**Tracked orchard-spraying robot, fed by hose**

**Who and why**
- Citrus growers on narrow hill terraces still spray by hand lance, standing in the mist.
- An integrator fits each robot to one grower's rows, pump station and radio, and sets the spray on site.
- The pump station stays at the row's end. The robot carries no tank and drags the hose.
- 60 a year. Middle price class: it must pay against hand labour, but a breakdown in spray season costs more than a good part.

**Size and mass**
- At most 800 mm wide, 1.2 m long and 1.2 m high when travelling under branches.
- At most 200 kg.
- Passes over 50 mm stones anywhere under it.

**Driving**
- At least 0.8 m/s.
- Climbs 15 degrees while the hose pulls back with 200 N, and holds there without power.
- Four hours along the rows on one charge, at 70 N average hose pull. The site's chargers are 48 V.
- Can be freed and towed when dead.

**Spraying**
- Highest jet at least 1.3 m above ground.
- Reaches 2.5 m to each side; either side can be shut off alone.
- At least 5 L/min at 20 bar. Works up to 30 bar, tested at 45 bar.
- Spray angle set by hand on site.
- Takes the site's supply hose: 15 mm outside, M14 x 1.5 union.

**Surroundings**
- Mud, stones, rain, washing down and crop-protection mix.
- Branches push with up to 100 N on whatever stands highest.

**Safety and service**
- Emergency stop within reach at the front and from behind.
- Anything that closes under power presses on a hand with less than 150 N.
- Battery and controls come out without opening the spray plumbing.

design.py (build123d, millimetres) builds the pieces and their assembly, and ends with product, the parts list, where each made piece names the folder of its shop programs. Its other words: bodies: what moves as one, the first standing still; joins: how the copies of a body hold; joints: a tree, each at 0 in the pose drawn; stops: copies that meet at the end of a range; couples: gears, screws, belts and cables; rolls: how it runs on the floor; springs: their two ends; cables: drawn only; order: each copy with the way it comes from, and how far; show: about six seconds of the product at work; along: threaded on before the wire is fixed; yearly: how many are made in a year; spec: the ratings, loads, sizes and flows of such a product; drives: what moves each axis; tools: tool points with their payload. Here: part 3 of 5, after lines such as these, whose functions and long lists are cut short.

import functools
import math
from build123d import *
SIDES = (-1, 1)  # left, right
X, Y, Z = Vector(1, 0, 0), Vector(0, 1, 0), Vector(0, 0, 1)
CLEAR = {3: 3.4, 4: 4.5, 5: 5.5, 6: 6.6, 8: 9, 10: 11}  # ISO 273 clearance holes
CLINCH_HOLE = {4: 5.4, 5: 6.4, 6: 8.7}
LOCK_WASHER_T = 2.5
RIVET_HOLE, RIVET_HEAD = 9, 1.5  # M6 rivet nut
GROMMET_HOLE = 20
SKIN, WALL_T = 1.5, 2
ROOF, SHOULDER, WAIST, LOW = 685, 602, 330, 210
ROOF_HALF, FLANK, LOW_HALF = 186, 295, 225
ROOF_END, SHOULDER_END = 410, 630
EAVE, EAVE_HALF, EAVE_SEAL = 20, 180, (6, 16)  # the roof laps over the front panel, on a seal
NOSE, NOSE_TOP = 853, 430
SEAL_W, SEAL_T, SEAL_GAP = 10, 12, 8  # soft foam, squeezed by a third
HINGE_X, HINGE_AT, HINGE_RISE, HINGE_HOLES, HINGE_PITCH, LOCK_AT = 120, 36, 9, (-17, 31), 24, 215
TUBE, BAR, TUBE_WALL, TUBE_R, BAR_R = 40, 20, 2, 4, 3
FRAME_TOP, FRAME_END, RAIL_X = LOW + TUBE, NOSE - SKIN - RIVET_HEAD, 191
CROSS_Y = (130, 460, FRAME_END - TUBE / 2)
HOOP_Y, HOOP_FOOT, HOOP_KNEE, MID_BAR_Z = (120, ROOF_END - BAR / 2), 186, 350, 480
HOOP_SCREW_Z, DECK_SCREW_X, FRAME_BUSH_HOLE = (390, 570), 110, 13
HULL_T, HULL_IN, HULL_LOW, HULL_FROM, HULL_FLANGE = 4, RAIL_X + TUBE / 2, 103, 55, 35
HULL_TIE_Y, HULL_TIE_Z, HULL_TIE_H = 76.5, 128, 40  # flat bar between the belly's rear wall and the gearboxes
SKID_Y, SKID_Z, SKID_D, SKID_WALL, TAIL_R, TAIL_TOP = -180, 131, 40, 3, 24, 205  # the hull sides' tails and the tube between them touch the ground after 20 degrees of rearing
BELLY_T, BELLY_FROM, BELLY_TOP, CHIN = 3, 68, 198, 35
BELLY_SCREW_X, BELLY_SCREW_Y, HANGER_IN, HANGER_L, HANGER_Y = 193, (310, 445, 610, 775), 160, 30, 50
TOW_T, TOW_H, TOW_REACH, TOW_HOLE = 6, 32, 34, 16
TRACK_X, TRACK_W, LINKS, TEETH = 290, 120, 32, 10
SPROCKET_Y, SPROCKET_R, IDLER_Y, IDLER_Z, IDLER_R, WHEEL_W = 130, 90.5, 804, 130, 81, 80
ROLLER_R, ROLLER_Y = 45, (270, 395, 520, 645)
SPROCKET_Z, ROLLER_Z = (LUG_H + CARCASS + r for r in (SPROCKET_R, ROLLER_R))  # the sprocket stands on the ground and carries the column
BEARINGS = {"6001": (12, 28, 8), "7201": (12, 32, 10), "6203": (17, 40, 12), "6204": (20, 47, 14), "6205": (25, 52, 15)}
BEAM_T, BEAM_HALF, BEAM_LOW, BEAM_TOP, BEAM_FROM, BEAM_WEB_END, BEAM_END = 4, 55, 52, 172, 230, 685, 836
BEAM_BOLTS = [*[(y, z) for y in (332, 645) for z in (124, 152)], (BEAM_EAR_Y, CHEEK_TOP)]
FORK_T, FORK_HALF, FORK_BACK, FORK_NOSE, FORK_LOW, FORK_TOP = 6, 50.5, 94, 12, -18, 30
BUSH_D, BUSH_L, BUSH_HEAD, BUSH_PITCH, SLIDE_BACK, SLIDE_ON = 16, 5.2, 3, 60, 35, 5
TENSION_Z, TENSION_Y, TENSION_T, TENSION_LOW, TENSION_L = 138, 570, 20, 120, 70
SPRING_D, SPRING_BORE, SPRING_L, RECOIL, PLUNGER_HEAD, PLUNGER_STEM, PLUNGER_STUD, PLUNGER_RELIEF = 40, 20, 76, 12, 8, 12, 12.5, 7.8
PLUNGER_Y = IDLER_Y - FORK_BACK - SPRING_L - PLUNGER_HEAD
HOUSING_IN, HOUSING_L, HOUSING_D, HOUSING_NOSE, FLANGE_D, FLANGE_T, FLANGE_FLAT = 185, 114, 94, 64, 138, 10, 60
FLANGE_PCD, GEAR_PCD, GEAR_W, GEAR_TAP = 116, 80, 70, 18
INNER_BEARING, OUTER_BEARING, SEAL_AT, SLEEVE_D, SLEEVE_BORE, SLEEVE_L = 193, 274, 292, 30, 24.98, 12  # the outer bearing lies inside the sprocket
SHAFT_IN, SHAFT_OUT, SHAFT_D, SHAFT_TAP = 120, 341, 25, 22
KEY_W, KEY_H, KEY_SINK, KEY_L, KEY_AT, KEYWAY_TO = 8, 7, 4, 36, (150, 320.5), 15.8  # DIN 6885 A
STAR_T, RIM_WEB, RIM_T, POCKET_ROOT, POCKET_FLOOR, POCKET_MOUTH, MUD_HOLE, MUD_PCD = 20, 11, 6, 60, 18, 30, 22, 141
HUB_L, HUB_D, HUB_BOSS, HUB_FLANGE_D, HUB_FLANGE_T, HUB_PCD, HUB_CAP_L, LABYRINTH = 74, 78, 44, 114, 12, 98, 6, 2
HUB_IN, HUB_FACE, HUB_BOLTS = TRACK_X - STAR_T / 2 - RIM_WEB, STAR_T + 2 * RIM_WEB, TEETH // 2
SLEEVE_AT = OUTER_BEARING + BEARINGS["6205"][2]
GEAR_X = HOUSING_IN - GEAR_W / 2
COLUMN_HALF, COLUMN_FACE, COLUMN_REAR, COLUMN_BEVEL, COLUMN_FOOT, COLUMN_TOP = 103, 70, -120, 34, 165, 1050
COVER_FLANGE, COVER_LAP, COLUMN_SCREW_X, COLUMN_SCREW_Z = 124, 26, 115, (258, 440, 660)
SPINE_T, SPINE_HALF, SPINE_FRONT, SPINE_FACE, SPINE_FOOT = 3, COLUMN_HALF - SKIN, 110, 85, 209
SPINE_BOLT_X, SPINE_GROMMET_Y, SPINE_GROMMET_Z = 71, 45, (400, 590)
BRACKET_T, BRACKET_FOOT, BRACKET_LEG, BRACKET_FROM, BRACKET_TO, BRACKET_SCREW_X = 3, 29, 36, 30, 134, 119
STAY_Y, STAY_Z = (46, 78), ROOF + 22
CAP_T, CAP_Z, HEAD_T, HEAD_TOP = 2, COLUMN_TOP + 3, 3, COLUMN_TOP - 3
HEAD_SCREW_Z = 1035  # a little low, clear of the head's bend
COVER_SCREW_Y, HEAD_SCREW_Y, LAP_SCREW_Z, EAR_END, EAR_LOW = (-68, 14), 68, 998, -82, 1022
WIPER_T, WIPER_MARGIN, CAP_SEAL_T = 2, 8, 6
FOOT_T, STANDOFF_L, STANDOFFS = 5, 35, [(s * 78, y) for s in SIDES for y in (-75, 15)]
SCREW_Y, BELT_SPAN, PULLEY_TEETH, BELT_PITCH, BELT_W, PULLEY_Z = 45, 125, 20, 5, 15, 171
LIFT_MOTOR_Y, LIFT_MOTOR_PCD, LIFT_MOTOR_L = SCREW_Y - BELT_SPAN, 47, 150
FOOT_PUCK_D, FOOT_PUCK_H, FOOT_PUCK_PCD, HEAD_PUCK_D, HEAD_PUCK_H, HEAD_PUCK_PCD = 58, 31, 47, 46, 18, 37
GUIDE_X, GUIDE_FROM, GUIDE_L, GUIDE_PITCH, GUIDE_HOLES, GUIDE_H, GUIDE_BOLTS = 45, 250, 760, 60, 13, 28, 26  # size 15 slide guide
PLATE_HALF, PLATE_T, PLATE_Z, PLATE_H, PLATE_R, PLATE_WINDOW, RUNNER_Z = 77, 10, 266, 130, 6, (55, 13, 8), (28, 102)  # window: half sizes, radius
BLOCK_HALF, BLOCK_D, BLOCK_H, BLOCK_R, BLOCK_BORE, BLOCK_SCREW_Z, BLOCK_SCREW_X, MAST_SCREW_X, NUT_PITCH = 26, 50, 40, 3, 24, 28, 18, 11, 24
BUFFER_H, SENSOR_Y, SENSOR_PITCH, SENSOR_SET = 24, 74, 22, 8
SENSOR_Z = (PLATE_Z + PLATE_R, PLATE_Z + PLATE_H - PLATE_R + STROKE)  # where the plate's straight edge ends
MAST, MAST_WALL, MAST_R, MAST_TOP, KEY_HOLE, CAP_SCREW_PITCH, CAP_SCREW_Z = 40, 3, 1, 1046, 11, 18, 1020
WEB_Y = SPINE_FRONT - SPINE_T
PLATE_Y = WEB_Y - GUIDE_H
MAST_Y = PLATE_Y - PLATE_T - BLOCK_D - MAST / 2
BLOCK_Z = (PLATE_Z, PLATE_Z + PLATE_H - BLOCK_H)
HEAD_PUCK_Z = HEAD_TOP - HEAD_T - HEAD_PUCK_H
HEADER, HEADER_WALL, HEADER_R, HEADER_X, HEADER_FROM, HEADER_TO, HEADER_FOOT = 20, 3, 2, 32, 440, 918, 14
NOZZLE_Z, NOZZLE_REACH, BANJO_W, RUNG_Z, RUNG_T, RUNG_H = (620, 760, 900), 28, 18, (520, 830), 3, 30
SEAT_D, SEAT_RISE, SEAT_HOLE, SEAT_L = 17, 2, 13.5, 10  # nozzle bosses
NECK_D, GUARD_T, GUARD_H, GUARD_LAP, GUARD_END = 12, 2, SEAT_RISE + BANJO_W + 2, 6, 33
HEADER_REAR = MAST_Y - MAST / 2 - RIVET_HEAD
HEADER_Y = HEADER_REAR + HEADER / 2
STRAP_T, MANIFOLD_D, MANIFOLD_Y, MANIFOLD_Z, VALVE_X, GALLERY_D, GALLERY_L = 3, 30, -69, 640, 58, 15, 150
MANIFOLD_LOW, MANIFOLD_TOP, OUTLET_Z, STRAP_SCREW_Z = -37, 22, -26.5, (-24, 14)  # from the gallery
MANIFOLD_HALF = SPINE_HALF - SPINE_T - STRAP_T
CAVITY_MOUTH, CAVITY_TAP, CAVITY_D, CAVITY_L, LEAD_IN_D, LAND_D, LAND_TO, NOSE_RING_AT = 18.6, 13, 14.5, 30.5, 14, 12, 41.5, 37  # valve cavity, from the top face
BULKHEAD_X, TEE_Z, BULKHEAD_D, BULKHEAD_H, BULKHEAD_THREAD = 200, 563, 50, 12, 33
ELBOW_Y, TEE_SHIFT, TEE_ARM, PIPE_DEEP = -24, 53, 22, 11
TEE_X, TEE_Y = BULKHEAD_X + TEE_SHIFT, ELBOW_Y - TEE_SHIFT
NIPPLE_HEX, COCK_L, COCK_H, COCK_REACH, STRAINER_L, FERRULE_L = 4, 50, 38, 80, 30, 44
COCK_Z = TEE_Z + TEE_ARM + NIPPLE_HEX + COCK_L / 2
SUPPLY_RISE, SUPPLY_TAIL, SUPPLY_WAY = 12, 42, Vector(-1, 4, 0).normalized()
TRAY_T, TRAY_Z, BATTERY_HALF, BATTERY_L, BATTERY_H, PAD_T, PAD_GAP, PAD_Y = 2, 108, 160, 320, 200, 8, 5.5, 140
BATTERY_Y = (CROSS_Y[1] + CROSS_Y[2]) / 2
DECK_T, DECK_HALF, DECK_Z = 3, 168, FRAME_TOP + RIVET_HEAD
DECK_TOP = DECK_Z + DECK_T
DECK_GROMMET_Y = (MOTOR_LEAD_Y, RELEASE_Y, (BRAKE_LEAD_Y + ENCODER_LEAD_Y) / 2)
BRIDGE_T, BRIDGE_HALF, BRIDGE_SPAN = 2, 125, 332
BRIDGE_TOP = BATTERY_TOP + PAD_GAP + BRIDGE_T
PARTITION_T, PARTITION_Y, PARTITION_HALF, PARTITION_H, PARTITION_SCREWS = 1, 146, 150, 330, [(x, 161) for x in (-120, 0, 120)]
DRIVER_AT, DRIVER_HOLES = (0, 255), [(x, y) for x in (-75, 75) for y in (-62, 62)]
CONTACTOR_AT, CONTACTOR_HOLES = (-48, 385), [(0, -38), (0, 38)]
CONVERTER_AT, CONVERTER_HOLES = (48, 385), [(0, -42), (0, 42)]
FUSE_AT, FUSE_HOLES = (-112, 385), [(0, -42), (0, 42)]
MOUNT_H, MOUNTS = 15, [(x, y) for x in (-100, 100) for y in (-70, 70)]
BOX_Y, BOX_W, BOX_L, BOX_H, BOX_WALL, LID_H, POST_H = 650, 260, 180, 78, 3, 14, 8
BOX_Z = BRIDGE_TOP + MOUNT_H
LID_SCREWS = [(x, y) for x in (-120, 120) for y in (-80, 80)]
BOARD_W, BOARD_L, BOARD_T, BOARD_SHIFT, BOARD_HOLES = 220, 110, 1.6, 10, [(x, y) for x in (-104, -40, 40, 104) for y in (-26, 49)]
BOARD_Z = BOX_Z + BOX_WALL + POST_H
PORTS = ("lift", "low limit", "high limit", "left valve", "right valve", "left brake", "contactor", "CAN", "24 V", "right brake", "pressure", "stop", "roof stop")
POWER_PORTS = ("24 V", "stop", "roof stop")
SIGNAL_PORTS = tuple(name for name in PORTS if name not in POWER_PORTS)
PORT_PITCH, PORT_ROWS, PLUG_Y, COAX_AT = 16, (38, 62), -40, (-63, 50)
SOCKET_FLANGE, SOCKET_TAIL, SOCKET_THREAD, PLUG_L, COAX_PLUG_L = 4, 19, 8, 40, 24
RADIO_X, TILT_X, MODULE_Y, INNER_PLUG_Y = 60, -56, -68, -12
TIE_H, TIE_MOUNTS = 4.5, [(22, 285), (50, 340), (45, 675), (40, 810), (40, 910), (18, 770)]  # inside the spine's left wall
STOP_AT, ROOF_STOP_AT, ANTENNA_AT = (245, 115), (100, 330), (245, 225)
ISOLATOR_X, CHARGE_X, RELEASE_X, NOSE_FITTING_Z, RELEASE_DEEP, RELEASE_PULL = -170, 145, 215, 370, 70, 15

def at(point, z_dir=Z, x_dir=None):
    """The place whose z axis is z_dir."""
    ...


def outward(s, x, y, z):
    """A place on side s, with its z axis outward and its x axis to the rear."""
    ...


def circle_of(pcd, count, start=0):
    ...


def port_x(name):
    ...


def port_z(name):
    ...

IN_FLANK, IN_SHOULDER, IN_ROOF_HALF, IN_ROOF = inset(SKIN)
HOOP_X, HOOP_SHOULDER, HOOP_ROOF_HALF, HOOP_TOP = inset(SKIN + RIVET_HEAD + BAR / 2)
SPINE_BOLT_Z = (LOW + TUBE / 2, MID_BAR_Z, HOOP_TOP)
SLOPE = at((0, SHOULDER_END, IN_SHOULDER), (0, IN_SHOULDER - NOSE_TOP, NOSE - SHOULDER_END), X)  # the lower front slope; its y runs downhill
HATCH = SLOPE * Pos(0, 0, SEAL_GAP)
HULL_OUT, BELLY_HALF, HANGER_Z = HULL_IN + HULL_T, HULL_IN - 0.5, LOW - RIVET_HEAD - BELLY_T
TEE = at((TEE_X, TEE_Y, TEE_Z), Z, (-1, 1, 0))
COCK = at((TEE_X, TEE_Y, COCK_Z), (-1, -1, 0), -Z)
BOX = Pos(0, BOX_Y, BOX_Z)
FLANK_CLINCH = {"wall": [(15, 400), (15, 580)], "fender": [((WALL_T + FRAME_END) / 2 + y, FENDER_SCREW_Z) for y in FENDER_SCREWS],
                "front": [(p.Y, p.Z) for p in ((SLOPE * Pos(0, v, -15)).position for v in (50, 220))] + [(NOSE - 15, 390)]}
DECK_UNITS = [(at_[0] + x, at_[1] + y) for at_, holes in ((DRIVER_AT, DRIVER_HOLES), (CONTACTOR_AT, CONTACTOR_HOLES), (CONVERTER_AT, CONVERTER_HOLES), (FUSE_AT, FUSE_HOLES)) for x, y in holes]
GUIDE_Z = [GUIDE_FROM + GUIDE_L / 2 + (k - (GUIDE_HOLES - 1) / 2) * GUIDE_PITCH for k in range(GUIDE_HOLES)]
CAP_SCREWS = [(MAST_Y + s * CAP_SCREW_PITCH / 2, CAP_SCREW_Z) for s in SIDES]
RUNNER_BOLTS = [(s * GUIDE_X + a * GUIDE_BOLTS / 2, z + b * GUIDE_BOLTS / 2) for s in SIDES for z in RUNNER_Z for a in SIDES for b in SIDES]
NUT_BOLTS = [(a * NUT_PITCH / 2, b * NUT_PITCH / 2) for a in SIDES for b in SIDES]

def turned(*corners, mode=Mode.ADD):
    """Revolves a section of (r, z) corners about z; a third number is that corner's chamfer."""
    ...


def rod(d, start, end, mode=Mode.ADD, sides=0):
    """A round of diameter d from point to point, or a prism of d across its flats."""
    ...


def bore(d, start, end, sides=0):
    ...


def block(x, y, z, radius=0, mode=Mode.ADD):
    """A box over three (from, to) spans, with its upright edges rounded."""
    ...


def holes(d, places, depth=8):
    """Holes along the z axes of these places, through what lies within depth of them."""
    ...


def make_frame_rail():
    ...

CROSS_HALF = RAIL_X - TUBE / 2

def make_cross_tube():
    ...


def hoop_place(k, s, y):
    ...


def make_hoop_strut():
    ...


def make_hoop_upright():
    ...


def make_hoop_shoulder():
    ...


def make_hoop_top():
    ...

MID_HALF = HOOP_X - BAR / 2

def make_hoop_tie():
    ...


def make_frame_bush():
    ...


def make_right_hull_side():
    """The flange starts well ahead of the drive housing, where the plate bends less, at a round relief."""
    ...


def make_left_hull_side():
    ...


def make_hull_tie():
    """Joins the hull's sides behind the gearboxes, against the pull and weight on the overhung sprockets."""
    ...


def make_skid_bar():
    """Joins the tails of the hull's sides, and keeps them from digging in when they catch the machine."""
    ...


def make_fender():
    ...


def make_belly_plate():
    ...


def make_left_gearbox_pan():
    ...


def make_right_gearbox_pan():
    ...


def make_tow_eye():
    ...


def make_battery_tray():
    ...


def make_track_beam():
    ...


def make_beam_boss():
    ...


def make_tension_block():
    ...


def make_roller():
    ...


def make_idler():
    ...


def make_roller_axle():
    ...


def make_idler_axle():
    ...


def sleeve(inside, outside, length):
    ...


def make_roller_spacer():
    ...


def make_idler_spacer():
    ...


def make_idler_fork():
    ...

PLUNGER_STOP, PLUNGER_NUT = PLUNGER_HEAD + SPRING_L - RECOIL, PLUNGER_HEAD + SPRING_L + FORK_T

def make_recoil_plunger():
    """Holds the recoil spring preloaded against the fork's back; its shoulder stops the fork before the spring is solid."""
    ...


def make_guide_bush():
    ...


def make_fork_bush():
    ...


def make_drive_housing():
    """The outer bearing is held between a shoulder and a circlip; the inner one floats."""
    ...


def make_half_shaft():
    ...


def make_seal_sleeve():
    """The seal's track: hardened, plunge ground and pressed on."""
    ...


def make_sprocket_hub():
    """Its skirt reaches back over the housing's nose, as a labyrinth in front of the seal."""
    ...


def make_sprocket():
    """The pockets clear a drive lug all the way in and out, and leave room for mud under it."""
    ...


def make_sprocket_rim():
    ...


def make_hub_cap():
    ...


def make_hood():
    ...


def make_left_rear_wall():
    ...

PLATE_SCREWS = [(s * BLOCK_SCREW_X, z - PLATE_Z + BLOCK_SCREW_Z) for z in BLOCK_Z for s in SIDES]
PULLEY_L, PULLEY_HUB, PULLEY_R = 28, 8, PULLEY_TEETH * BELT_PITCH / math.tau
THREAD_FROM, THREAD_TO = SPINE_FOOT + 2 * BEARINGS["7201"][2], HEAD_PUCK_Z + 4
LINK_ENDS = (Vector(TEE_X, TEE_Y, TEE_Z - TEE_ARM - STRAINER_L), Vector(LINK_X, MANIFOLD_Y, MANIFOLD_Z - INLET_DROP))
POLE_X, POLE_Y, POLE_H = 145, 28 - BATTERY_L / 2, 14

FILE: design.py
def make_battery():
    with BuildPart() as battery:
        block((-BATTERY_HALF, BATTERY_HALF), (-BATTERY_L / 2, BATTERY_L / 2), (0, BATTERY_H), 10)
        for s in SIDES:
            rod(22, (s * POLE_X, POLE_Y, BATTERY_H), (s * POLE_X, POLE_Y, BATTERY_H + POLE_H))  # M8 poles under boots
            block((s * POLE_X - 9, s * POLE_X + 9), (-50, 50), (BATTERY_H, BATTERY_H + 8), 4)  # handles
        rod(20, (POLE_X, -POLE_Y, BATTERY_H), (POLE_X, -POLE_Y, BATTERY_H + POLE_H))  # charge port of the pack's protection
    return battery.part


FOOT_H = 3
DRIVER_H, CONTACTOR_H, CONVERTER_H, FUSE_H = 48, 62, 30, 28
DRIVER_STUDS = {"plus": (-20, 35), "minus": (20, 35), "left motor": (-55, -15), "right motor": (55, -15), "left encoder": (-60, 30), "right encoder": (60, 30), "CAN": (0, 10)}


def make_motor_controller():
    with BuildPart() as unit:
        block((-85, 85), (-70, 70), (0, FOOT_H), 5)
        block((-80, 80), (-52, 52), (FOOT_H, DRIVER_H - 8), 6)
        for x in range(-30, 31, 10):  # cooling fins
            block((x - 1, x + 1), (-48, -5), (DRIVER_H - 8, DRIVER_H))
        for p in DRIVER_STUDS.values():
            rod(14, (*p, DRIVER_H - 8), (*p, DRIVER_H))
        holes(CLEAR[5], [Pos(*p, 0) for p in DRIVER_HOLES])
    return unit.part


def make_contactor():
    with BuildPart() as unit:
        block((-14, 14), (-46, 46), (0, FOOT_H), 8)
        turned((0, FOOT_H), (28, FOOT_H), (28, CONTACTOR_H - 10, 2), (0, CONTACTOR_H - 10))
        for s in SIDES:
            rod(13, (0, s * 14, CONTACTOR_H - 10), (0, s * 14, CONTACTOR_H))
        block((12, 22), (-12, 12), (CONTACTOR_H - 10, CONTACTOR_H - 2), 1)  # coil plug and precharge resistor
        holes(CLEAR[5], [Pos(*p, 0) for p in CONTACTOR_HOLES])
    return unit.part


def make_converter():
    with BuildPart() as unit:
        block((-16, 16), (-49, 49), (0, FOOT_H), 6)
        block((-35, 35), (-33, 33), (0, CONVERTER_H - 6), 4)
        for x in (-30, -24, 24, 30):
            block((x - 1, x + 1), (-29, 29), (CONVERTER_H - 6, CONVERTER_H))
        block((-18, 18), (-24, 24), (CONVERTER_H - 6, CONVERTER_H), 2)  # terminals
        holes(CLEAR[5], [Pos(*p, 0) for p in CONVERTER_HOLES])
    return unit.part


def make_fuse_holder():
    with BuildPart() as unit:
        block((-12, 12), (-49, 49), (0, FOOT_H), 6)
        block((-15, 15), (-33, 33), (0, FUSE_H), 5)
        holes(CLEAR[5], [Pos(*p, 0) for p in FUSE_HOLES])
    return unit.part


def make_control_box():
    x, y = BOX_W / 2, BOX_L / 2
    with BuildPart() as box:
        block((-x, x), (-y, y), (0, BOX_H), 8)
        block((BOX_WALL - x, x - BOX_WALL), (BOX_WALL - y, y - BOX_WALL), (BOX_WALL, BOX_H), 5, Mode.SUBTRACT)
        for p in LID_SCREWS:
            rod(16, (*p, 1), (*p, BOX_H))
            bore(4, (*p, BOX_H - 12), (*p, BOX_H))
        for a, b in BOARD_HOLES:
            rod(8, (a, b + BOARD_SHIFT, 1), (a, b + BOARD_SHIFT, BOX_WALL + POST_H))
            bore(3, (a, b + BOARD_SHIFT, BOX_WALL), (a, b + BOARD_SHIFT, BOX_WALL + POST_H))
        holes(CLEAR[4], [Pos(*p, 0) for p in MOUNTS], BOX_WALL)
        holes(16.2, [at((port_x(name), -y, port_z(name) - BOX_Z), Y) for name in PORTS], BOX_WALL)
        holes(12.2, [BOX.inverse() * COAX], BOX_WALL)
    return box.part


def make_box_lid():
    x, y = BOX_W / 2, BOX_L / 2
    with BuildPart() as lid:
        block((-x, x), (-y, y), (0, LID_H), 8)
        block((BOX_WALL - x, x - BOX_WALL), (BOX_WALL - y, y - BOX_WALL), (0, LID_H - BOX_WALL), 5, Mode.SUBTRACT)
        for p in LID_SCREWS:
            rod(16, (*p, 0), (*p, LID_H - 1))
            bore(CLEAR[4], (*p, 0), (*p, LID_H))
    return lid.part


def make_socket(thread, mouth):
    """A panel socket: z = 0 is the wall's outer face, and the plug's coupling screws into its mouth."""
    with BuildPart() as socket:
        rod(thread + 3, 0, SOCKET_FLANGE, sides=6)
        turned((0, -SOCKET_TAIL), (thread / 2 - 2, -SOCKET_TAIL), (thread / 2 - 2, 4 - SOCKET_TAIL), (thread / 2, 4 - SOCKET_TAIL, 0.6), (thread / 2, 0), (0, 0))
        bore(mouth, SOCKET_FLANGE - SOCKET_THREAD, SOCKET_FLANGE)
    return socket.part


def make_plug(mouth, length):
    """Moulded onto its lead, with a keyed insert and a screw coupling."""
    r = mouth / 2
    with BuildPart() as plug:
        turned((0, 1 - SOCKET_THREAD), (r, 1 - SOCKET_THREAD, 0.6), (r, 0), (r + 1.5, 0), (r + 1.5, 10, 0.5), (r, 10), (r, 0.7 * length), (r - 2, length), (0, length))
    return plug.part


def make_grommet():
    with BuildPart() as grommet:
        turned((7.5, -5), (GROMMET_HOLE / 2, -5), (11.1, -3.5), (11.1, -3), (GROMMET_HOLE / 2, -3), (GROMMET_HOLE / 2, 0), (12.5, 0), (12.5, 2), (7.5, 2))
    return grommet.part


def make_tie_mount():
    with BuildPart() as mount:
        block((-9.5, 9.5), (-9.5, 9.5), (0, 1.5), 2)
        block((-6, 6), (-6, 6), (1.5, TIE_H), 1)
        block((-2.5, 2.5), (-7, 7), (1.5, 3), mode=Mode.SUBTRACT)
    return mount.part


def make_box_mount():
    with BuildPart() as mount:
        rod(15, 0, MOUNT_H)
        holes(4, [Pos(0, 0, z) for z in (0, MOUNT_H)], 6.5)
    return mount.part


MODULE_H = 12


def make_module(width):
    with BuildPart() as module:
        block((-width / 2, width / 2), (-10, 10), (0, MODULE_H), 2)
    return module.part


def make_stop_button():
    with BuildPart() as body:
        turned((0, -13), (11, -13), (11, 0), (14.75, 0), (14.75, 11, 1), (9.1, 11), (9.1, 0), (0, 0))
    return body.part


def make_stop_head():
    with BuildPart() as head:
        turned((0, 5), (9, 5), (9, 20), (20, 20), (20, 39), (0, 39))
        fillet(head.edges().group_by(Axis.Z)[-1], 9)
    return head.part


def make_stop_contacts():
    with BuildPart() as contacts:
        block((-15, 15), (-15, 15), (-20, -13), 3)
        for s in SIDES:
            block((s * 5.5 - 5, s * 5.5 + 5), (-19, 19), (-47, -20))
    return contacts.part


ISOLATOR_DEEP, SOCKET_DEEP = 50, 28


def make_isolator():
    """Its body stands behind the panel, with the key's neck through it; z = 0 is the panel's outer face."""
    with BuildPart() as isolator:
        block((-26, 26), (-26, 26), (10 - ISOLATOR_DEEP, -SKIN), 8)
        turned((0, -SKIN), (11, -SKIN), (11, 14, 1), (6.05, 14), (6.05, 2), (0, 2))
        for s in SIDES:
            rod(13, (s * 14, 0, 10 - ISOLATOR_DEEP), (s * 14, 0, -ISOLATOR_DEEP))
    return isolator.part


def make_isolator_key():
    with BuildPart() as key:
        turned((0, 2.1), (6, 2.1, 0.5), (6, 14.1), (10, 14.1), (10, 20), (0, 20))
        block((-4, 4), (-20, 20), (20, 32), 3)
    return key.part


def make_release_barrel():
    """Holds the splitter of the two Bowden cables, the latch and the interlock switch; z = 0 is the panel's outer face."""
    with BuildPart() as barrel:
        turned((0, -RELEASE_DEEP), (10, -RELEASE_DEEP, 1), (10, -14), (11, -13), (11, 0), (15, 0), (15, 5, 1), (4.05, 5), (4.05, -30), (0, -30))
    return barrel.part


def make_release_handle():
    with BuildPart() as handle:
        turned((0, -30), (4, -30, 0.5), (4, 34), (0, 34))
        rod(14, (-35, 0, 34), (35, 0, 34))
    return handle.part


def make_charge_socket():
    with BuildPart() as socket:
        turned((0, -SOCKET_DEEP), (11, -SOCKET_DEEP, 1), (11, 0), (16, 0), (16, 3), (14, 3), (14, 16, 2), (0, 16))  # with its dust cap
    return socket.part


def make_antenna():
    with BuildPart() as antenna:
        turned((0, -12), (6, -12, 0.6), (6, 0), (14, 0), (14, 10), (7, 20), (5, 80, 2), (0, 80))
    return antenna.part


# ---------------------------------------------------------------- bought: hatch fittings and fasteners

LEAF_T = 3
HATCH_TOP = SEAL_GAP + SKIN


def make_roof_seal():
    """A wedge of sponge on the front panel's slope, drawn at its free thickness into the eave."""
    fall = (IN_ROOF - IN_SHOULDER) / (SHOULDER_END - ROOF_END)
    with BuildPart() as seal:
        with BuildSketch(Plane.YZ):
            Polygon(*[(y, -y * fall) for y in EAVE_SEAL], *[(y, 1.4) for y in EAVE_SEAL[::-1]], align=None)
        extrude(amount=EAVE_HALF, both=True)
    return seal.part


def make_hinge_fixed():
    """The origin is on the pin, which runs along x."""
    with BuildPart() as leaf:
        block((-22, 22), (HINGE_HOLES[0] - 8, -5.5), (-HINGE_RISE, LEAF_T - HINGE_RISE))
        for s in SIDES:
            rod(10, X * s * 11, X * s * 22)
            block((s * 16.5 - 5.5, s * 16.5 + 5.5), (-6, 0), (-HINGE_RISE, 0))
        rod(5, X * -12, X * 12)
        holes(CLEAR[5], [Pos(s * HINGE_PITCH / 2, HINGE_HOLES[0], -HINGE_RISE) for s in SIDES], LEAF_T)
    return leaf.part


def make_hinge_moving():
    low = HATCH_TOP - HINGE_RISE
    with BuildPart() as leaf:
        block((-22, 22), (6, HINGE_HOLES[1] + 8), (low, low + LEAF_T))
        block((-10.9, 10.9), (0, 7), (low, low + LEAF_T))
        rod(10, X * -10.9, X * 10.9)
        bore(5.02, X * -11, X * 11)
        holes(CLEAR[5], [Pos(s * HINGE_PITCH / 2, HINGE_HOLES[1], low) for s in SIDES], LEAF_T)
    return leaf.part


def make_lock_barrel():
    with BuildPart() as barrel:
        rod(19, -16, 0)
        block((-8, 8), (-10, 10), (-16, 0), mode=Mode.INTERSECT)
        turned((0, 0), (11.5, 0), (11.5, 2.5, 1), (0, 2.5))
        bore(13.1, -16, 3)
        bore(16.1, 1, 3)
    return barrel.part


def make_lock_cam():
    """Plug and cranked cam, which points along y and bears under the front panel."""
    grip = -HATCH_TOP - SKIN
    with BuildPart() as cam:
        turned((0, -20), (6.5, -20), (6.5, 1.1), (8, 1.1), (8, 2.5), (0, 2.5))
        block((-4, 4), (-1, 1), (-6, 3), mode=Mode.SUBTRACT)
        with BuildSketch(Plane.YZ):
            Polygon((-8, -16.1), (14, -16.1), (20, grip), (32, grip), (40, grip - 4.5), (40, grip - 5.5), (21.5, grip - 5.5), (15.5, -18.6), (-8, -18.6), align=None)
        extrude(amount=9, both=True)
        with BuildSketch(Plane.XZ):  # ramps that draw the hatch onto its seal
            for s in SIDES:
                Polygon((s * 2, grip), (s * 9, grip), (s * 9, grip - 4.5), align=None)
        extrude(amount=-41, mode=Mode.SUBTRACT)
    return cam.part


@functools.cache
def make_screw(standard, d, length):
    key = {3: 2.5, 4: 3, 5: 4, 6: 5, 8: 6}.get(d)
    with BuildPart() as screw:
        turned((0, -length), (d / 2, -length, 0.6), (d / 2, 0), (0, 0))
        if standard == "ISO4017":
            rod({6: 10, 10: 16, 16: 24}[d], 0, {6: 4, 10: 6.4, 16: 10}[d], sides=6)
        elif standard == "ISO4762":
            r = {3: 5.5, 4: 7, 5: 8.5, 6: 10, 8: 13}[d] / 2
            turned((0, 0), (r, 0), (r, d, 0.1 * d), (0, d))
            bore(key, 0.45 * d, d, 6)
        else:
            r, h = {3: 5.7, 4: 7.6, 5: 9.5, 6: 10.5, 8: 14}[d] / 2, 0.55 * d
            with BuildSketch(Plane.XZ):
                with BuildLine():
                    Polyline((0.42 * r, h), (0, h), (0, 0), (r, 0), (r, 0.15 * h))
                    ThreePointArc((r, 0.15 * h), (0.75 * r, 0.68 * h), (0.42 * r, h))
                make_face()
            revolve(axis=Axis.Z)
            bore(0.62 * d, 0.3 * h, h, 6)
    return screw.part


def make_nut(d, flats, height, sides=6, collar=None):
    """A nut on z = 0; collar is (diameter, from, to) of its flange or nylon ring."""
    with BuildPart() as nut:
        rod(flats, 0, height, sides=sides)
        if collar:
            rod(*collar)
        bore(d, -2, 2 * height + 2)
    return nut.part


def make_lock_washer():
    with BuildPart() as washer:
        sleeve(10.7, 21, LOCK_WASHER_T)
    return washer.part


def make_clinch_nut(d):
    with BuildPart() as nut:
        rod({4: 7.9, 5: 8.7, 6: 11}[d], 0, {4: 2, 5: 2, 6: 4}[d])
        rod(CLINCH_HOLE[d], -0.9, 0)
        bore(d, -1, 5)
    return nut.part


def make_rivet_nut():
    with BuildPart() as nut:
        turned((3.6, RIVET_HEAD), (6.5, RIVET_HEAD), (6.5, 0), (4.45, 0), (4.45, -14), (3, -14), (3, -7.5), (3.6, -7.5))
    return nut.part


def make_standoff():
    """M4 stud above z = 0, M4 thread in its lower end."""
    with BuildPart() as standoff:
        rod(7, -STANDOFF_L, 0, sides=6)
        rod(4, 0, 6)
        bore(4, -STANDOFF_L, 10 - STANDOFF_L)
    return standoff.part


# ---------------------------------------------------------------- where the copies lie; pairs are listed left first

HERE = [Location()]
FLIP = Rot(180, 0, 0)


def on_shafts(x, spots=((0, 0),), turn=Location()):
    return [outward(s, x, SPROCKET_Y, SPROCKET_Z) * Pos(*p, 0) * turn for s in SIDES for p in spots]


def on_wheels(ys, z, offset):
    """On both faces of each wheel, offset from its middle and pointing away from it."""
    return [at((s * TRACK_X + a * offset, y, z), a * X, -Y) for s in SIDES for y in ys for a in SIDES]

def on_nozzles(offset):
    return [at((s * HEADER_X, HEADER_REAR - SEAT_RISE - offset, z), -Y, s * X) for s in SIDES for z in NOZZLE_Z]


def on_pulleys(turn=Location()):
    return [Pos(0, y, PULLEY_Z) * turn for y in (SCREW_Y, LIFT_MOTOR_Y)]


def on_flanks(x, spots, way=1):
    return [at((s * x, y, z), way * s * X) for s in SIDES for y, z in spots]


def on_hinges(row, height):
    return [SLOPE * Pos(s * HINGE_X + a * HINGE_PITCH / 2, HINGE_AT + HINGE_HOLES[row], height) for s in SIDES for a in SIDES]


def on_ports(names, turn=Location()):
    return [at((port_x(name), BOX_Y - BOX_L / 2, port_z(name)), -Y, X) * turn for name in names]


def on_tensioners(y, way):
    return [at((s * TRACK_X, y, TENSION_Z), way * Y, X) for s in SIDES]


HOOP_SCREWS = [(y, z) for y in HOOP_Y for z in HOOP_SCREW_Z]
COVER_SCREWS, HEAD_SCREWS, LAP_SCREWS = [(y, HEAD_SCREW_Z) for y in COVER_SCREW_Y], [(HEAD_SCREW_Y, HEAD_SCREW_Z)], [(COVER_SCREW_Y[1], LAP_SCREW_Z)]
GEARMOTORS = [Pos(s * GEAR_X, SPROCKET_Y, SPROCKET_Z) for s in SIDES]
HINGES = [SLOPE * Pos(s * HINGE_X, HINGE_AT, HINGE_RISE) for s in SIDES]
STOP, LOCK, ISOLATOR = SLOPE * Pos(*STOP_AT, 0), HATCH * Pos(0, LOCK_AT, SKIN), at((ISOLATOR_X, NOSE, NOSE_FITTING_Z), Y, X)
CHARGE, ANTENNA = at((CHARGE_X, NOSE, NOSE_FITTING_Z), Y), SLOPE * Pos(*ANTENNA_AT, 0)
ROOF_STOP, RELEASE, COAX = Pos(*ROOF_STOP_AT, ROOF), at((RELEASE_X, NOSE, NOSE_FITTING_Z), Y, X), BOX * at((BOX_W / 2, *COAX_AT), X, Y)
BEHIND, IN_BOX = (Pos(0, 0, -t) * FLIP for t in (SKIN, BOX_WALL))
ROLLER_SEAT, IDLER_SEAT = (WHEEL_W / 2 - BEARINGS[size][2] for size in ("6203", "6204"))
BUSH_Y, BUSH_X = (IDLER_Y, IDLER_Y - BUSH_PITCH), FORK_HALF + BUSH_L + BUSH_HEAD
DRIVE_BEARINGS = [outward(s, x, SPROCKET_Y, SPROCKET_Z) for s in SIDES for x in (INNER_BEARING, OUTER_BEARING)]
THRUST_BEARINGS = [Pos(0, SCREW_Y, SPINE_FOOT + k * BEARINGS["7201"][2]) for k in range(2)]
FOOT_UNDER, GUARD_Z = SPINE_FOOT - FOOT_T, SPINE_FOOT - FOOT_T - STANDOFF_L
HEADER_LOW, VALVE_Z, WIPER_TOP = HEADER_FROM - HEADER_FOOT, MANIFOLD_Z + MANIFOLD_TOP, HEAD_TOP + WIPER_T
LINK_WAY = LINK_ENDS[1] - LINK_ENDS[0]

PLACES = {
    "Frame rail": [at((s * RAIL_X, WALL_T, LOW + TUBE / 2), Z, Y) for s in SIDES],
    "Cross tube": [Pos(-CROSS_HALF, y, LOW + TUBE / 2) for y in CROSS_Y],
    **{name: [hoop_place(k, s, y) for y in HOOP_Y for s in SIDES] for k, name in enumerate(("Hoop strut", "Hoop upright", "Hoop shoulder"))},
    "Hoop top": [hoop_place(3, 1, y) for y in HOOP_Y],
    "Hoop tie": [Pos(-MID_HALF, HOOP_Y[0], MID_BAR_Z)],
    "Frame bush": [at((s * SPINE_BOLT_X, SPINE_FRONT, z), Y) for z in SPINE_BOLT_Z for s in SIDES],
    "Hull tie": [Pos(0, HULL_TIE_Y, HULL_TIE_Z)],
    "Skid bar": [Pos(0, SKID_Y, SKID_Z)],
    "Fender": [at((0, (WALL_T + FRAME_END) / 2, 0), Z, s * X) for s in SIDES],
    "Battery tray": [Pos(0, BATTERY_Y, TRAY_Z)],
    "Weld nut": on_shafts(HULL_IN, circle_of(FLANGE_PCD, 4, 45), FLIP),
    "Rivet nut": [*on_flanks(HOOP_X + BAR / 2, HOOP_SCREWS), *[Pos(s * BRACKET_SCREW_X, HOOP_Y[0], HOOP_TOP + BAR / 2) for s in SIDES],
                  *[Pos(s * DECK_SCREW_X, y, FRAME_TOP) for y in CROSS_Y for s in SIDES], *[at((s * SPINE_BOLT_X, FRAME_END, LOW + TUBE / 2), Y) for s in SIDES]],
    "Hanger nut": [at((s * RAIL_X, HANGER_Y, LOW), -Z) for s in SIDES],
    "Hanger screw": [at((s * RAIL_X, HANGER_Y, HANGER_Z), -Z) for s in SIDES],
    "Tow eye": [at((-TOW_T / 2, FRAME_END, LOW + TUBE / 2), X, Y)],
    "Fender nut": on_flanks(IN_FLANK - SKIN, FLANK_CLINCH["fender"], -1),
    "Belly nut": [Pos(s * BELLY_SCREW_X, y, HULL_LOW + HULL_T) for s in SIDES for y in BELLY_SCREW_Y],
    "Belly screw": [at((s * BELLY_SCREW_X, y, HULL_LOW - BELLY_T), -Z) for s in SIDES for y in BELLY_SCREW_Y],
    # running gear
    **{name: [Pos(s * TRACK_X, 0, 0) for s in SIDES] for name in ("Track", "Track beam")},
    "Beam boss": on_flanks(TRACK_X - BEAM_HALF, BEAM_BOLTS),
    "Beam bolt": on_flanks(HULL_IN, BEAM_BOLTS, -1),
    "Tension block": on_tensioners(TENSION_Y + TENSION_T, -1),
    "Tension screw": on_tensioners(PLUNGER_Y - TENSION_L, -1),
    "Tension nut": on_tensioners(TENSION_Y, -1),
    "Recoil plunger": on_tensioners(PLUNGER_Y, 1),
    "Recoil spring": on_tensioners(PLUNGER_Y + PLUNGER_HEAD, 1),
    "Plunger nut": on_tensioners(PLUNGER_Y + PLUNGER_NUT, 1),
    **{name: [at((s * TRACK_X, y, ROLLER_Z), X, -Y) for s in SIDES for y in ROLLER_Y] for name in ("Roller", "Roller axle")},
    **{name: on_wheels(ROLLER_Y, ROLLER_Z, ROLLER_SEAT) for name in ("Roller inner ring", "Roller outer ring")},
    "Roller spacer": on_wheels(ROLLER_Y, ROLLER_Z, WHEEL_W / 2),
    "Axle nut": on_wheels(ROLLER_Y, ROLLER_Z, BEAM_HALF),
    **{name: [at((s * TRACK_X, IDLER_Y, IDLER_Z), X, -Y) for s in SIDES] for name in ("Idler", "Idler axle")},
    **{name: on_wheels([IDLER_Y], IDLER_Z, IDLER_SEAT) for name in ("Idler inner ring", "Idler outer ring")},
    "Idler spacer": on_wheels([IDLER_Y], IDLER_Z, WHEEL_W / 2),
    "Idler fork": [Pos(s * TRACK_X, IDLER_Y, IDLER_Z) for s in SIDES],
    "Guide bush": on_wheels(BUSH_Y[:1], IDLER_Z, FORK_HALF),
    "Fork bush": on_wheels(BUSH_Y[1:], IDLER_Z, FORK_HALF),
    "Idler bolt": on_wheels(BUSH_Y[:1], IDLER_Z, BUSH_X),
    "Fork bolt": on_wheels(BUSH_Y[1:], IDLER_Z, BUSH_X),
    # track drives
    **{name: GEARMOTORS for name in ("Gearbox", "Gearbox output", "Drive motor", "Drive brake", "Drive encoder")},
    "Drive housing": on_shafts(HOUSING_IN),
    "Housing washer": on_shafts(HULL_OUT + FLANGE_T, circle_of(FLANGE_PCD, 4, 45)),
    "Housing bolt": on_shafts(HULL_OUT + FLANGE_T + LOCK_WASHER_T, circle_of(FLANGE_PCD, 4, 45)),
    "Gearbox screw": on_shafts(HULL_OUT + FLANGE_T, circle_of(GEAR_PCD, 4)),
    "Half shaft": on_shafts(SHAFT_IN),
    "Drive inner ring": DRIVE_BEARINGS,
    "Drive outer ring": DRIVE_BEARINGS,
    "Circlip": on_shafts(SLEEVE_AT),
    "Shaft seal": on_shafts(SEAL_AT + 7, turn=FLIP),
    "Seal sleeve": on_shafts(SLEEVE_AT),
    "Key": [at((s * x, SPROCKET_Y - SHAFT_D / 2 + KEY_SINK, SPROCKET_Z), -Y, X) for s in SIDES for x in KEY_AT],
    "Sprocket hub": on_shafts(HUB_IN),
    "Sprocket": on_shafts(TRACK_X - STAR_T / 2),
    "Sprocket rim": on_wheels([SPROCKET_Y], SPROCKET_Z, STAR_T / 2),
    "Sprocket screw": on_shafts(HUB_IN, circle_of(HUB_PCD, HUB_BOLTS), FLIP),
    "Hub cap": on_shafts(HUB_IN + HUB_L),
    "Hub washer": on_shafts(HUB_IN + HUB_L + HUB_CAP_L),
    "Hub bolt": on_shafts(HUB_IN + HUB_L + HUB_CAP_L + LOCK_WASHER_T),
    # panels
    "Hood screw": on_flanks(FLANK, HOOP_SCREWS),
    "Panel screw": on_flanks(FLANK, [p for spots in FLANK_CLINCH.values() for p in spots]),
    "Wall nut": on_flanks(IN_FLANK - WALL_T, FLANK_CLINCH["wall"], -1),
    "Front nut": on_flanks(IN_FLANK - SKIN, FLANK_CLINCH["front"], -1),
    "Nose screw": [at((s * SPINE_BOLT_X, NOSE, LOW + TUBE / 2), Y) for s in SIDES],
    "Roof seal": [Pos(0, ROOF_END, IN_ROOF)],
    "Hatch": [HATCH],
    "Hatch seal": [HATCH],  # drawn at its free thickness, into the front panel
    "Hinge leaf": HINGES,
    "Hatch leaf": HINGES,
    "Hinge screw": on_hinges(0, LEAF_T) + on_hinges(1, HATCH_TOP + LEAF_T),
    "Hinge nut": [p * FLIP for p in on_hinges(0, -SKIN) + on_hinges(1, SEAL_GAP)],
    "Lock barrel": [LOCK],
    "Lock cam": [LOCK],
    "Lock nut": [LOCK * BEHIND],
    # column
    "Column foot": [Pos(0, 0, SPINE_FOOT)],
    "Belt guard": [Pos(0, 0, GUARD_Z)],
    "Standoff": [Pos(*p, FOOT_UNDER) for p in STANDOFFS],
    "Guard screw": [at((*p, GUARD_Z - SKIN), -Z) for p in STANDOFFS],
    "Column head": [Pos(0, 0, HEAD_TOP)],
    "Mast wiper": [Pos(0, 0, HEAD_TOP)],
    "Cap seal": [Pos(0, 0, (WIPER_TOP + CAP_Z - CAP_SEAL_T) / 2)],  # drawn at its free thickness, half of its squeeze in each face
    "Column cap": [Pos(0, 0, CAP_Z)],
    "Cap bracket": [Pos(0, MAST_Y, CAP_Z)],
    "Cap screw": on_flanks(MAST / 2 + RIVET_HEAD + CAP_T, CAP_SCREWS),
    "Column screw": [at((s * COLUMN_SCREW_X, -SKIN, z), -Y) for s in SIDES for z in COLUMN_SCREW_Z],
    "Column nut": [at((s * COLUMN_SCREW_X, WALL_T + SPINE_T, z), Y) for s in SIDES for z in COLUMN_SCREW_Z],
    "Cover screw": [*on_flanks(COLUMN_HALF, COVER_SCREWS), at((0, COLUMN_REAR, HEAD_SCREW_Z), -Y)],
    "Head screw": on_flanks(SPINE_HALF, HEAD_SCREWS),
    "Head nut": [*on_flanks(SPINE_HALF - SPINE_T - HEAD_T, COVER_SCREWS + HEAD_SCREWS, -1), at((0, COLUMN_REAR + SKIN + HEAD_T, HEAD_SCREW_Z), Y)],
    "Lap screw": on_flanks(COLUMN_HALF, LAP_SCREWS),
    "Stay nut": on_flanks(SPINE_HALF - SPINE_T, [(y, STAY_Z) for y in STAY_Y] + LAP_SCREWS, -1),
    "Stay screw": on_flanks(SPINE_HALF + BRACKET_T, [(y, STAY_Z) for y in STAY_Y]),
    "Bracket screw": [Pos(s * BRACKET_SCREW_X, HOOP_Y[0], ROOF + BRACKET_T) for s in SIDES],
    "Spine bolt": [at((s * SPINE_BOLT_X, WEB_Y, z), -Y) for z in SPINE_BOLT_Z for s in SIDES],
    "Spine grommet": [at((-SPINE_HALF, SPINE_GROMMET_Y, z), -X) for z in SPINE_GROMMET_Z],
    "Tie mount": [at((SPINE_T - SPINE_HALF, y, z), X, Z) for y, z in TIE_MOUNTS],
    # lift
    "Guide rail": [at((s * GUIDE_X, WEB_Y, GUIDE_FROM + GUIDE_L / 2), -Y, Z) for s in SIDES],
    "Rail screw": [at((s * GUIDE_X, WEB_Y - 9.7, z), -Y) for s in SIDES for z in GUIDE_Z],
    "Rail nut": [at((s * GUIDE_X, SPINE_FRONT, z), Y) for s in SIDES for z in GUIDE_Z],
    "Guide runner": [at((s * GUIDE_X, WEB_Y, PLATE_Z + z), -Y, Z) for s in SIDES for z in RUNNER_Z],
    "Carriage plate": [at((0, PLATE_Y, PLATE_Z), -Y, X)],
    "Runner screw": [at((x, PLATE_Y - PLATE_T, PLATE_Z + z), -Y) for x, z in RUNNER_BOLTS],
    "Nut block": [Pos(0, SCREW_Y, z) for z in BLOCK_Z],
    "Block screw": [at((x, PLATE_Y, PLATE_Z + z), Y) for x, z in PLATE_SCREWS],
    "Buffer": [Pos(0, SCREW_Y, z) for z in (PLATE_Z - BUFFER_H, PLATE_Z + PLATE_H)],
    "Lead screw": [Pos(0, SCREW_Y, SPINE_FOOT)],
    "Lead nut": [Pos(0, SCREW_Y, BLOCK_Z[1])],
    "Lead nut screw": [at((x, SCREW_Y + y, BLOCK_Z[1] - 8), -Z) for x, y in NUT_BOLTS],
    "Thrust housing": [Pos(0, SCREW_Y, SPINE_FOOT)],
    "Thrust seal": [Pos(0, SCREW_Y, SPINE_FOOT + FOOT_PUCK_H - 7)],
    "Thrust inner ring": THRUST_BEARINGS,
    "Thrust outer ring": THRUST_BEARINGS,
    "Shaft nut": [at((0, SCREW_Y, SPINE_FOOT), -Z)],
    "Steady housing": [Pos(0, SCREW_Y, HEAD_PUCK_Z)],
    **{name: [Pos(0, SCREW_Y, THREAD_TO)] for name in ("Steady inner ring", "Steady outer ring")},
    "Steady screw": [Pos(x, SCREW_Y + y, HEAD_TOP) for x, y in circle_of(HEAD_PUCK_PCD, 4, 45)],
    **{name: [Pos(0, LIFT_MOTOR_Y, SPINE_FOOT)] for name in ("Lift motor", "Lift motor shaft")},
    "Foot screw": [at((x, centre + y, FOOT_UNDER), -Z) for centre, spots in ((SCREW_Y, circle_of(FOOT_PUCK_PCD, 4, 45)), (LIFT_MOTOR_Y, circle_of(LIFT_MOTOR_PCD, 4))) for x, y in spots],
    "Pulley": on_pulleys(),
    "Set screw": [p * at(11 * way + 4 * Z, way) for p in on_pulleys() for way in (X, Y)],
    "Belt": [Pos(0, SCREW_Y - BELT_SPAN / 2, PULLEY_Z + (PULLEY_L + PULLEY_HUB) / 2)],
    "Limit switch": [at((SPINE_T - SPINE_HALF, SENSOR_Y, z), X, Z) for z in SENSOR_Z],
    "Sensor screw": [at((-SPINE_HALF, SENSOR_Y, z + s * SENSOR_PITCH / 2), -X) for z in SENSOR_Z for s in SIDES],
    # mast and liquid
    "Mast": [at((0, MAST_Y, PLATE_Z), -Y, Z)],
    "Mast screw": [at((s * MAST_SCREW_X, MAST_Y + MAST / 2 - MAST_WALL, z + BLOCK_SCREW_Z), -Y) for z in BLOCK_Z for s in SIDES],
    "Mast nut": [at((0, MAST_Y - MAST / 2, z), -Y) for z in RUNG_Z] + on_flanks(MAST / 2, CAP_SCREWS),
    "Nozzle boss": on_nozzles(-SEAT_RISE),
    "Header": [at((s * HEADER_X, HEADER_Y, HEADER_FROM), -Y, Z) for s in SIDES],
    "Header lid": [Pos(s * HEADER_X, HEADER_Y, HEADER_TO) for s in SIDES],
    "Header foot": [Pos(s * HEADER_X, HEADER_Y, HEADER_LOW) for s in SIDES],
    "Header rung": [at((0, HEADER_REAR, z), -Y, X) for z in RUNG_Z],
    "Nozzle guard": [at((s * (HEADER_X + (HEADER + GUARD_T) / 2) - GUARD_T / 2, HEADER_REAR, 0), X, Z) for s in SIDES],
    "Rung screw": [at((0, HEADER_REAR - RUNG_T, z), -Y) for z in RUNG_Z],
    "Nozzle": on_nozzles(1),
    "Banjo washer": on_nozzles(0) + on_nozzles(BANJO_W + 1),
    "Hollow bolt": on_nozzles(BANJO_W + 2),
    "Hose tail": [at((s * HEADER_X, HEADER_Y, HEADER_LOW), -Z) for s in SIDES],
    "Outlet elbow": [at((s * VALVE_X, MANIFOLD_Y - MANIFOLD_D / 2, MANIFOLD_Z + OUTLET_Z), -Y, -Z) for s in SIDES],
    "Manifold": [Pos(0, MANIFOLD_Y, MANIFOLD_Z)],
    "Manifold strap": [at((x, MANIFOLD_Y, MANIFOLD_Z), X, Y) for x in (-MANIFOLD_HALF - STRAP_T, MANIFOLD_HALF)],
    "Manifold screw": on_flanks(MANIFOLD_HALF + STRAP_T, [(MANIFOLD_Y, MANIFOLD_Z + z) for z in STRAP_SCREW_Z]),
    **{name: [Pos(s * VALVE_X, MANIFOLD_Y, VALVE_Z - depth) for s in SIDES] for name, depth in (("Solenoid valve", 0), ("Body ring", 1), ("Nose ring", NOSE_RING_AT))},
    "Inlet elbow": [at((MANIFOLD_HALF, MANIFOLD_Y, MANIFOLD_Z), X, -Z)],
    "Hose end": [at(p, -Z) for p in LINK_ENDS],
    "Link hose": [at(LINK_ENDS[0], Z, (LINK_WAY.X, LINK_WAY.Y, 0))],
    "Strainer": [at((TEE_X, TEE_Y, TEE_Z - TEE_ARM), -Z)],
    "Tee": [TEE],
    "Nipple": [TEE * Pos(0, 0, TEE_ARM)],
    **{name: [COCK] for name in ("Ball valve", "Valve lever", "Valve grip")},
    "Supply elbow": [at((TEE_X, TEE_Y, COCK_Z + COCK_L / 2), Z, SUPPLY_WAY)],
    "Wall elbow": [at((BULKHEAD_X, ELBOW_Y, TEE_Z), -Y, X)],
    "Bulkhead fitting": [at((BULKHEAD_X, 0, TEE_Z), -Y)],
    "Bulkhead nut": [at((BULKHEAD_X, WALL_T, TEE_Z), Y)],
    "Pressure sensor": [at((BULKHEAD_X, 20, TEE_Z), Y)],
    # electrics
    "Deck": [Pos(0, 0, DECK_Z)],
    "Deck screw": [Pos(s * DECK_SCREW_X, CROSS_Y[0], DECK_TOP) for s in SIDES],
    "Deck nut": [at((*p, DECK_Z), -Z) for p in DECK_UNITS + PARTITION_SCREWS],
    "Unit screw": [*[Pos(*p, DECK_TOP + FOOT_H) for p in DECK_UNITS], *[Pos(*p, DECK_TOP + PARTITION_T) for p in PARTITION_SCREWS]],
    "Deck grommet": [Pos(s * GEAR_X, y, DECK_TOP) for s in SIDES for y in DECK_GROMMET_Y],
    "Partition": [Pos(0, 0, DECK_TOP)],
    **{name: [Pos(*p, DECK_TOP)] for name, p in (("Motor controller", DRIVER_AT), ("Contactor", CONTACTOR_AT), ("Converter", CONVERTER_AT), ("Fuse holder", FUSE_AT))},
    "Battery": [Pos(0, BATTERY_Y, TRAY_Z + TRAY_T)],
    "Battery pad": [Pos(0, BATTERY_Y + s * PAD_Y, BRIDGE_TOP - BRIDGE_T) for s in SIDES],
    "Bridge screw": [Pos(s * DECK_SCREW_X, y, z + BRIDGE_T) for y, z in zip(CROSS_Y[1:], (DECK_TOP, DECK_Z)) for s in SIDES],
    "Box mount": [Pos(x, BOX_Y + y, BRIDGE_TOP) for x, y in MOUNTS],
    "Mount screw": [*[at((x, BOX_Y + y, BRIDGE_TOP - BRIDGE_T), -Z) for x, y in MOUNTS], *[BOX * Pos(*p, BOX_WALL) for p in MOUNTS]],
    "Control box": [BOX],
    "Box lid": [BOX * Pos(0, 0, BOX_H)],
    "Lid screw": [BOX * Pos(*p, BOX_H + LID_H) for p in LID_SCREWS],
    "Signal socket": on_ports(SIGNAL_PORTS),
    "Signal plug": on_ports(SIGNAL_PORTS, Pos(0, 0, SOCKET_FLANGE)),
    "Power socket": on_ports(POWER_PORTS),
    "Power plug": on_ports(POWER_PORTS, Pos(0, 0, SOCKET_FLANGE)),
    "Socket nut": on_ports(PORTS, IN_BOX),
    "Coax socket": [COAX],
    "Coax plug": [COAX * Pos(0, 0, SOCKET_FLANGE)],
    "Main board": [Pos(0, BOX_Y + BOARD_SHIFT, BOARD_Z)],
    "Board screw": [Pos(x, BOX_Y + BOARD_SHIFT + y, BOARD_Z + BOARD_T) for x, y in BOARD_HOLES],
    "Radio receiver": [BOX * Pos(RADIO_X, MODULE_Y, BOX_WALL)],
    "Tilt sensor": [BOX * Pos(TILT_X, MODULE_Y, BOX_WALL)],
    **{name: [STOP, ROOF_STOP] for name in ("Stop button", "Stop head", "Stop contacts")},
    **{name: [ISOLATOR] for name in ("Isolator", "Isolator key")},
    "Charge socket": [CHARGE],
    **{name: [RELEASE] for name in ("Release barrel", "Release handle")},
    "Panel nut": [STOP * BEHIND, CHARGE * BEHIND, RELEASE * BEHIND, ISOLATOR],
    "Roof nut": [ROOF_STOP * BEHIND],
    "Antenna": [ANTENNA],
    "Antenna nut": [ANTENNA * BEHIND, COAX * IN_BOX],
}

# Screws without a locking nut or washer go in with medium thread locker, which also seals the holes in hatch and panels.
# Pipe threads and hollow bolts go in with anaerobic sealant, which holds them as they are set.
SCREWS = {
    "Belly screw": ("ISO7380", 8, 16), "Beam bolt": ("ISO4017", 10, 25), "Tension screw": ("ISO4017", 16, TENSION_L), "Idler bolt": ("ISO4017", 10, 30), "Fork bolt": ("ISO4017", 6, 16),
    "Housing bolt": ("ISO4017", 10, 25), "Gearbox screw": ("ISO4762", 8, 55), "Sprocket screw": ("ISO4762", 8, 55), "Hub bolt": ("ISO4017", 10, 30), "Hanger screw": ("ISO7380", 6, 20),
    "Hood screw": ("ISO7380", 6, 20), "Panel screw": ("ISO7380", 6, 10), "Nose screw": ("ISO7380", 6, 20), "Hinge screw": ("ISO7380", 5, 8), "Guard screw": ("ISO7380", 4, 10), "Cap screw": ("ISO7380", 6, 20),
    "Column screw": ("ISO7380", 6, 12), "Cover screw": ("ISO7380", 5, 10), "Head screw": ("ISO7380", 5, 10), "Lap screw": ("ISO7380", 5, 10), "Stay screw": ("ISO7380", 5, 10), "Bracket screw": ("ISO7380", 6, 20),
    "Spine bolt": ("ISO4762", 8, 20), "Rail screw": ("ISO4762", 4, 16), "Runner screw": ("ISO4762", 4, 14), "Block screw": ("ISO4762", 6, 20),
    "Lead nut screw": ("ISO4762", 5, 16), "Steady screw": ("ISO7380", 4, 12), "Foot screw": ("ISO7380", 5, 16), "Sensor screw": ("ISO7380", 3, 10), "Mast screw": ("ISO4762", 6, 12),
    "Rung screw": ("ISO7380", 6, 20), "Manifold screw": ("ISO7380", 5, 10), "Deck screw": ("ISO7380", 6, 20), "Unit screw": ("ISO4762", 5, 10), "Bridge screw": ("ISO7380", 6, 20),
    "Mount screw": ("ISO7380", 4, 8), "Lid screw": ("ISO4762", 4, 25), "Board screw": ("ISO4762", 3, 8),
}


def placed(piece, name):
    return [place * piece for place in PLACES[name]]


def screws(name):
    return placed(make_screw(*SCREWS[name]), name)


if __name__ == "__main__":
    assembly = Compound(children=[
        *placed(make_frame_rail(), "Frame rail"),  # Frame rail
        *placed(make_cross_tube(), "Cross tube"),  # Cross tube
        *placed(make_hoop_strut(), "Hoop strut"),  # Hoop strut
        *placed(make_hoop_upright(), "Hoop upright"),  # Hoop upright
        *placed(make_hoop_shoulder(), "Hoop shoulder"),  # Hoop shoulder
        *placed(make_hoop_top(), "Hoop top"),  # Hoop top
        *placed(make_hoop_tie(), "Hoop tie"),  # Hoop tie
        *placed(make_frame_bush(), "Frame bush"),  # Frame bush
        Location() * make_left_hull_side(),  # Left hull side-1
        Location() * make_right_hull_side(),  # Right hull side-1
        *placed(make_hull_tie(), "Hull tie"),  # Hull tie
        *placed(make_skid_bar(), "Skid bar"),  # Skid bar
        *placed(make_fender(), "Fender"),  # Fender
        *placed(make_battery_tray(), "Battery tray"),  # Battery tray
        Location() * make_belly_plate(),  # Belly plate-1
        Location() * make_left_gearbox_pan(),  # Left gearbox pan-1
        Location() * make_right_gearbox_pan(),  # Right gearbox pan-1
        *placed(make_tow_eye(), "Tow eye"),  # Tow eye
        *placed(make_track_beam(), "Track beam"),  # Track beam
        *placed(make_beam_boss(), "Beam boss"),  # Beam boss
        *placed(make_tension_block(), "Tension block"),  # Tension block
        *placed(make_roller(), "Roller"),  # Roller
        *placed(make_roller_axle(), "Roller axle"),  # Roller axle
        *placed(make_roller_spacer(), "Roller spacer"),  # Roller spacer
        *placed(make_idler(), "Idler"),  # Idler
        *placed(make_idler_axle(), "Idler axle"),  # Idler axle
        *placed(make_idler_spacer(), "Idler spacer"),  # Idler spacer
        *placed(make_idler_fork(), "Idler fork"),  # Idler fork
        *placed(make_recoil_plunger(), "Recoil plunger"),  # Recoil plunger
        *placed(make_guide_bush(), "Guide bush"),  # Guide bush
        *placed(make_fork_bush(), "Fork bush"),  # Fork bush
        *placed(make_drive_housing(), "Drive housing"),  # Drive housing
        *placed(make_half_shaft(), "Half shaft"),  # Half shaft
        *placed(make_seal_sleeve(), "Seal sleeve"),  # Seal sleeve
        *placed(make_sprocket_hub(), "Sprocket hub"),  # Sprocket hub
        *placed(make_sprocket(), "Sprocket"),  # Sprocket
        *placed(make_sprocket_rim(), "Sprocket rim"),  # Sprocket rim
        *placed(make_hub_cap(), "Hub cap"),  # Hub cap
        Location() * make_hood(),  # Hood-1
        Location() * make_left_rear_wall(),  # Left rear wall-1
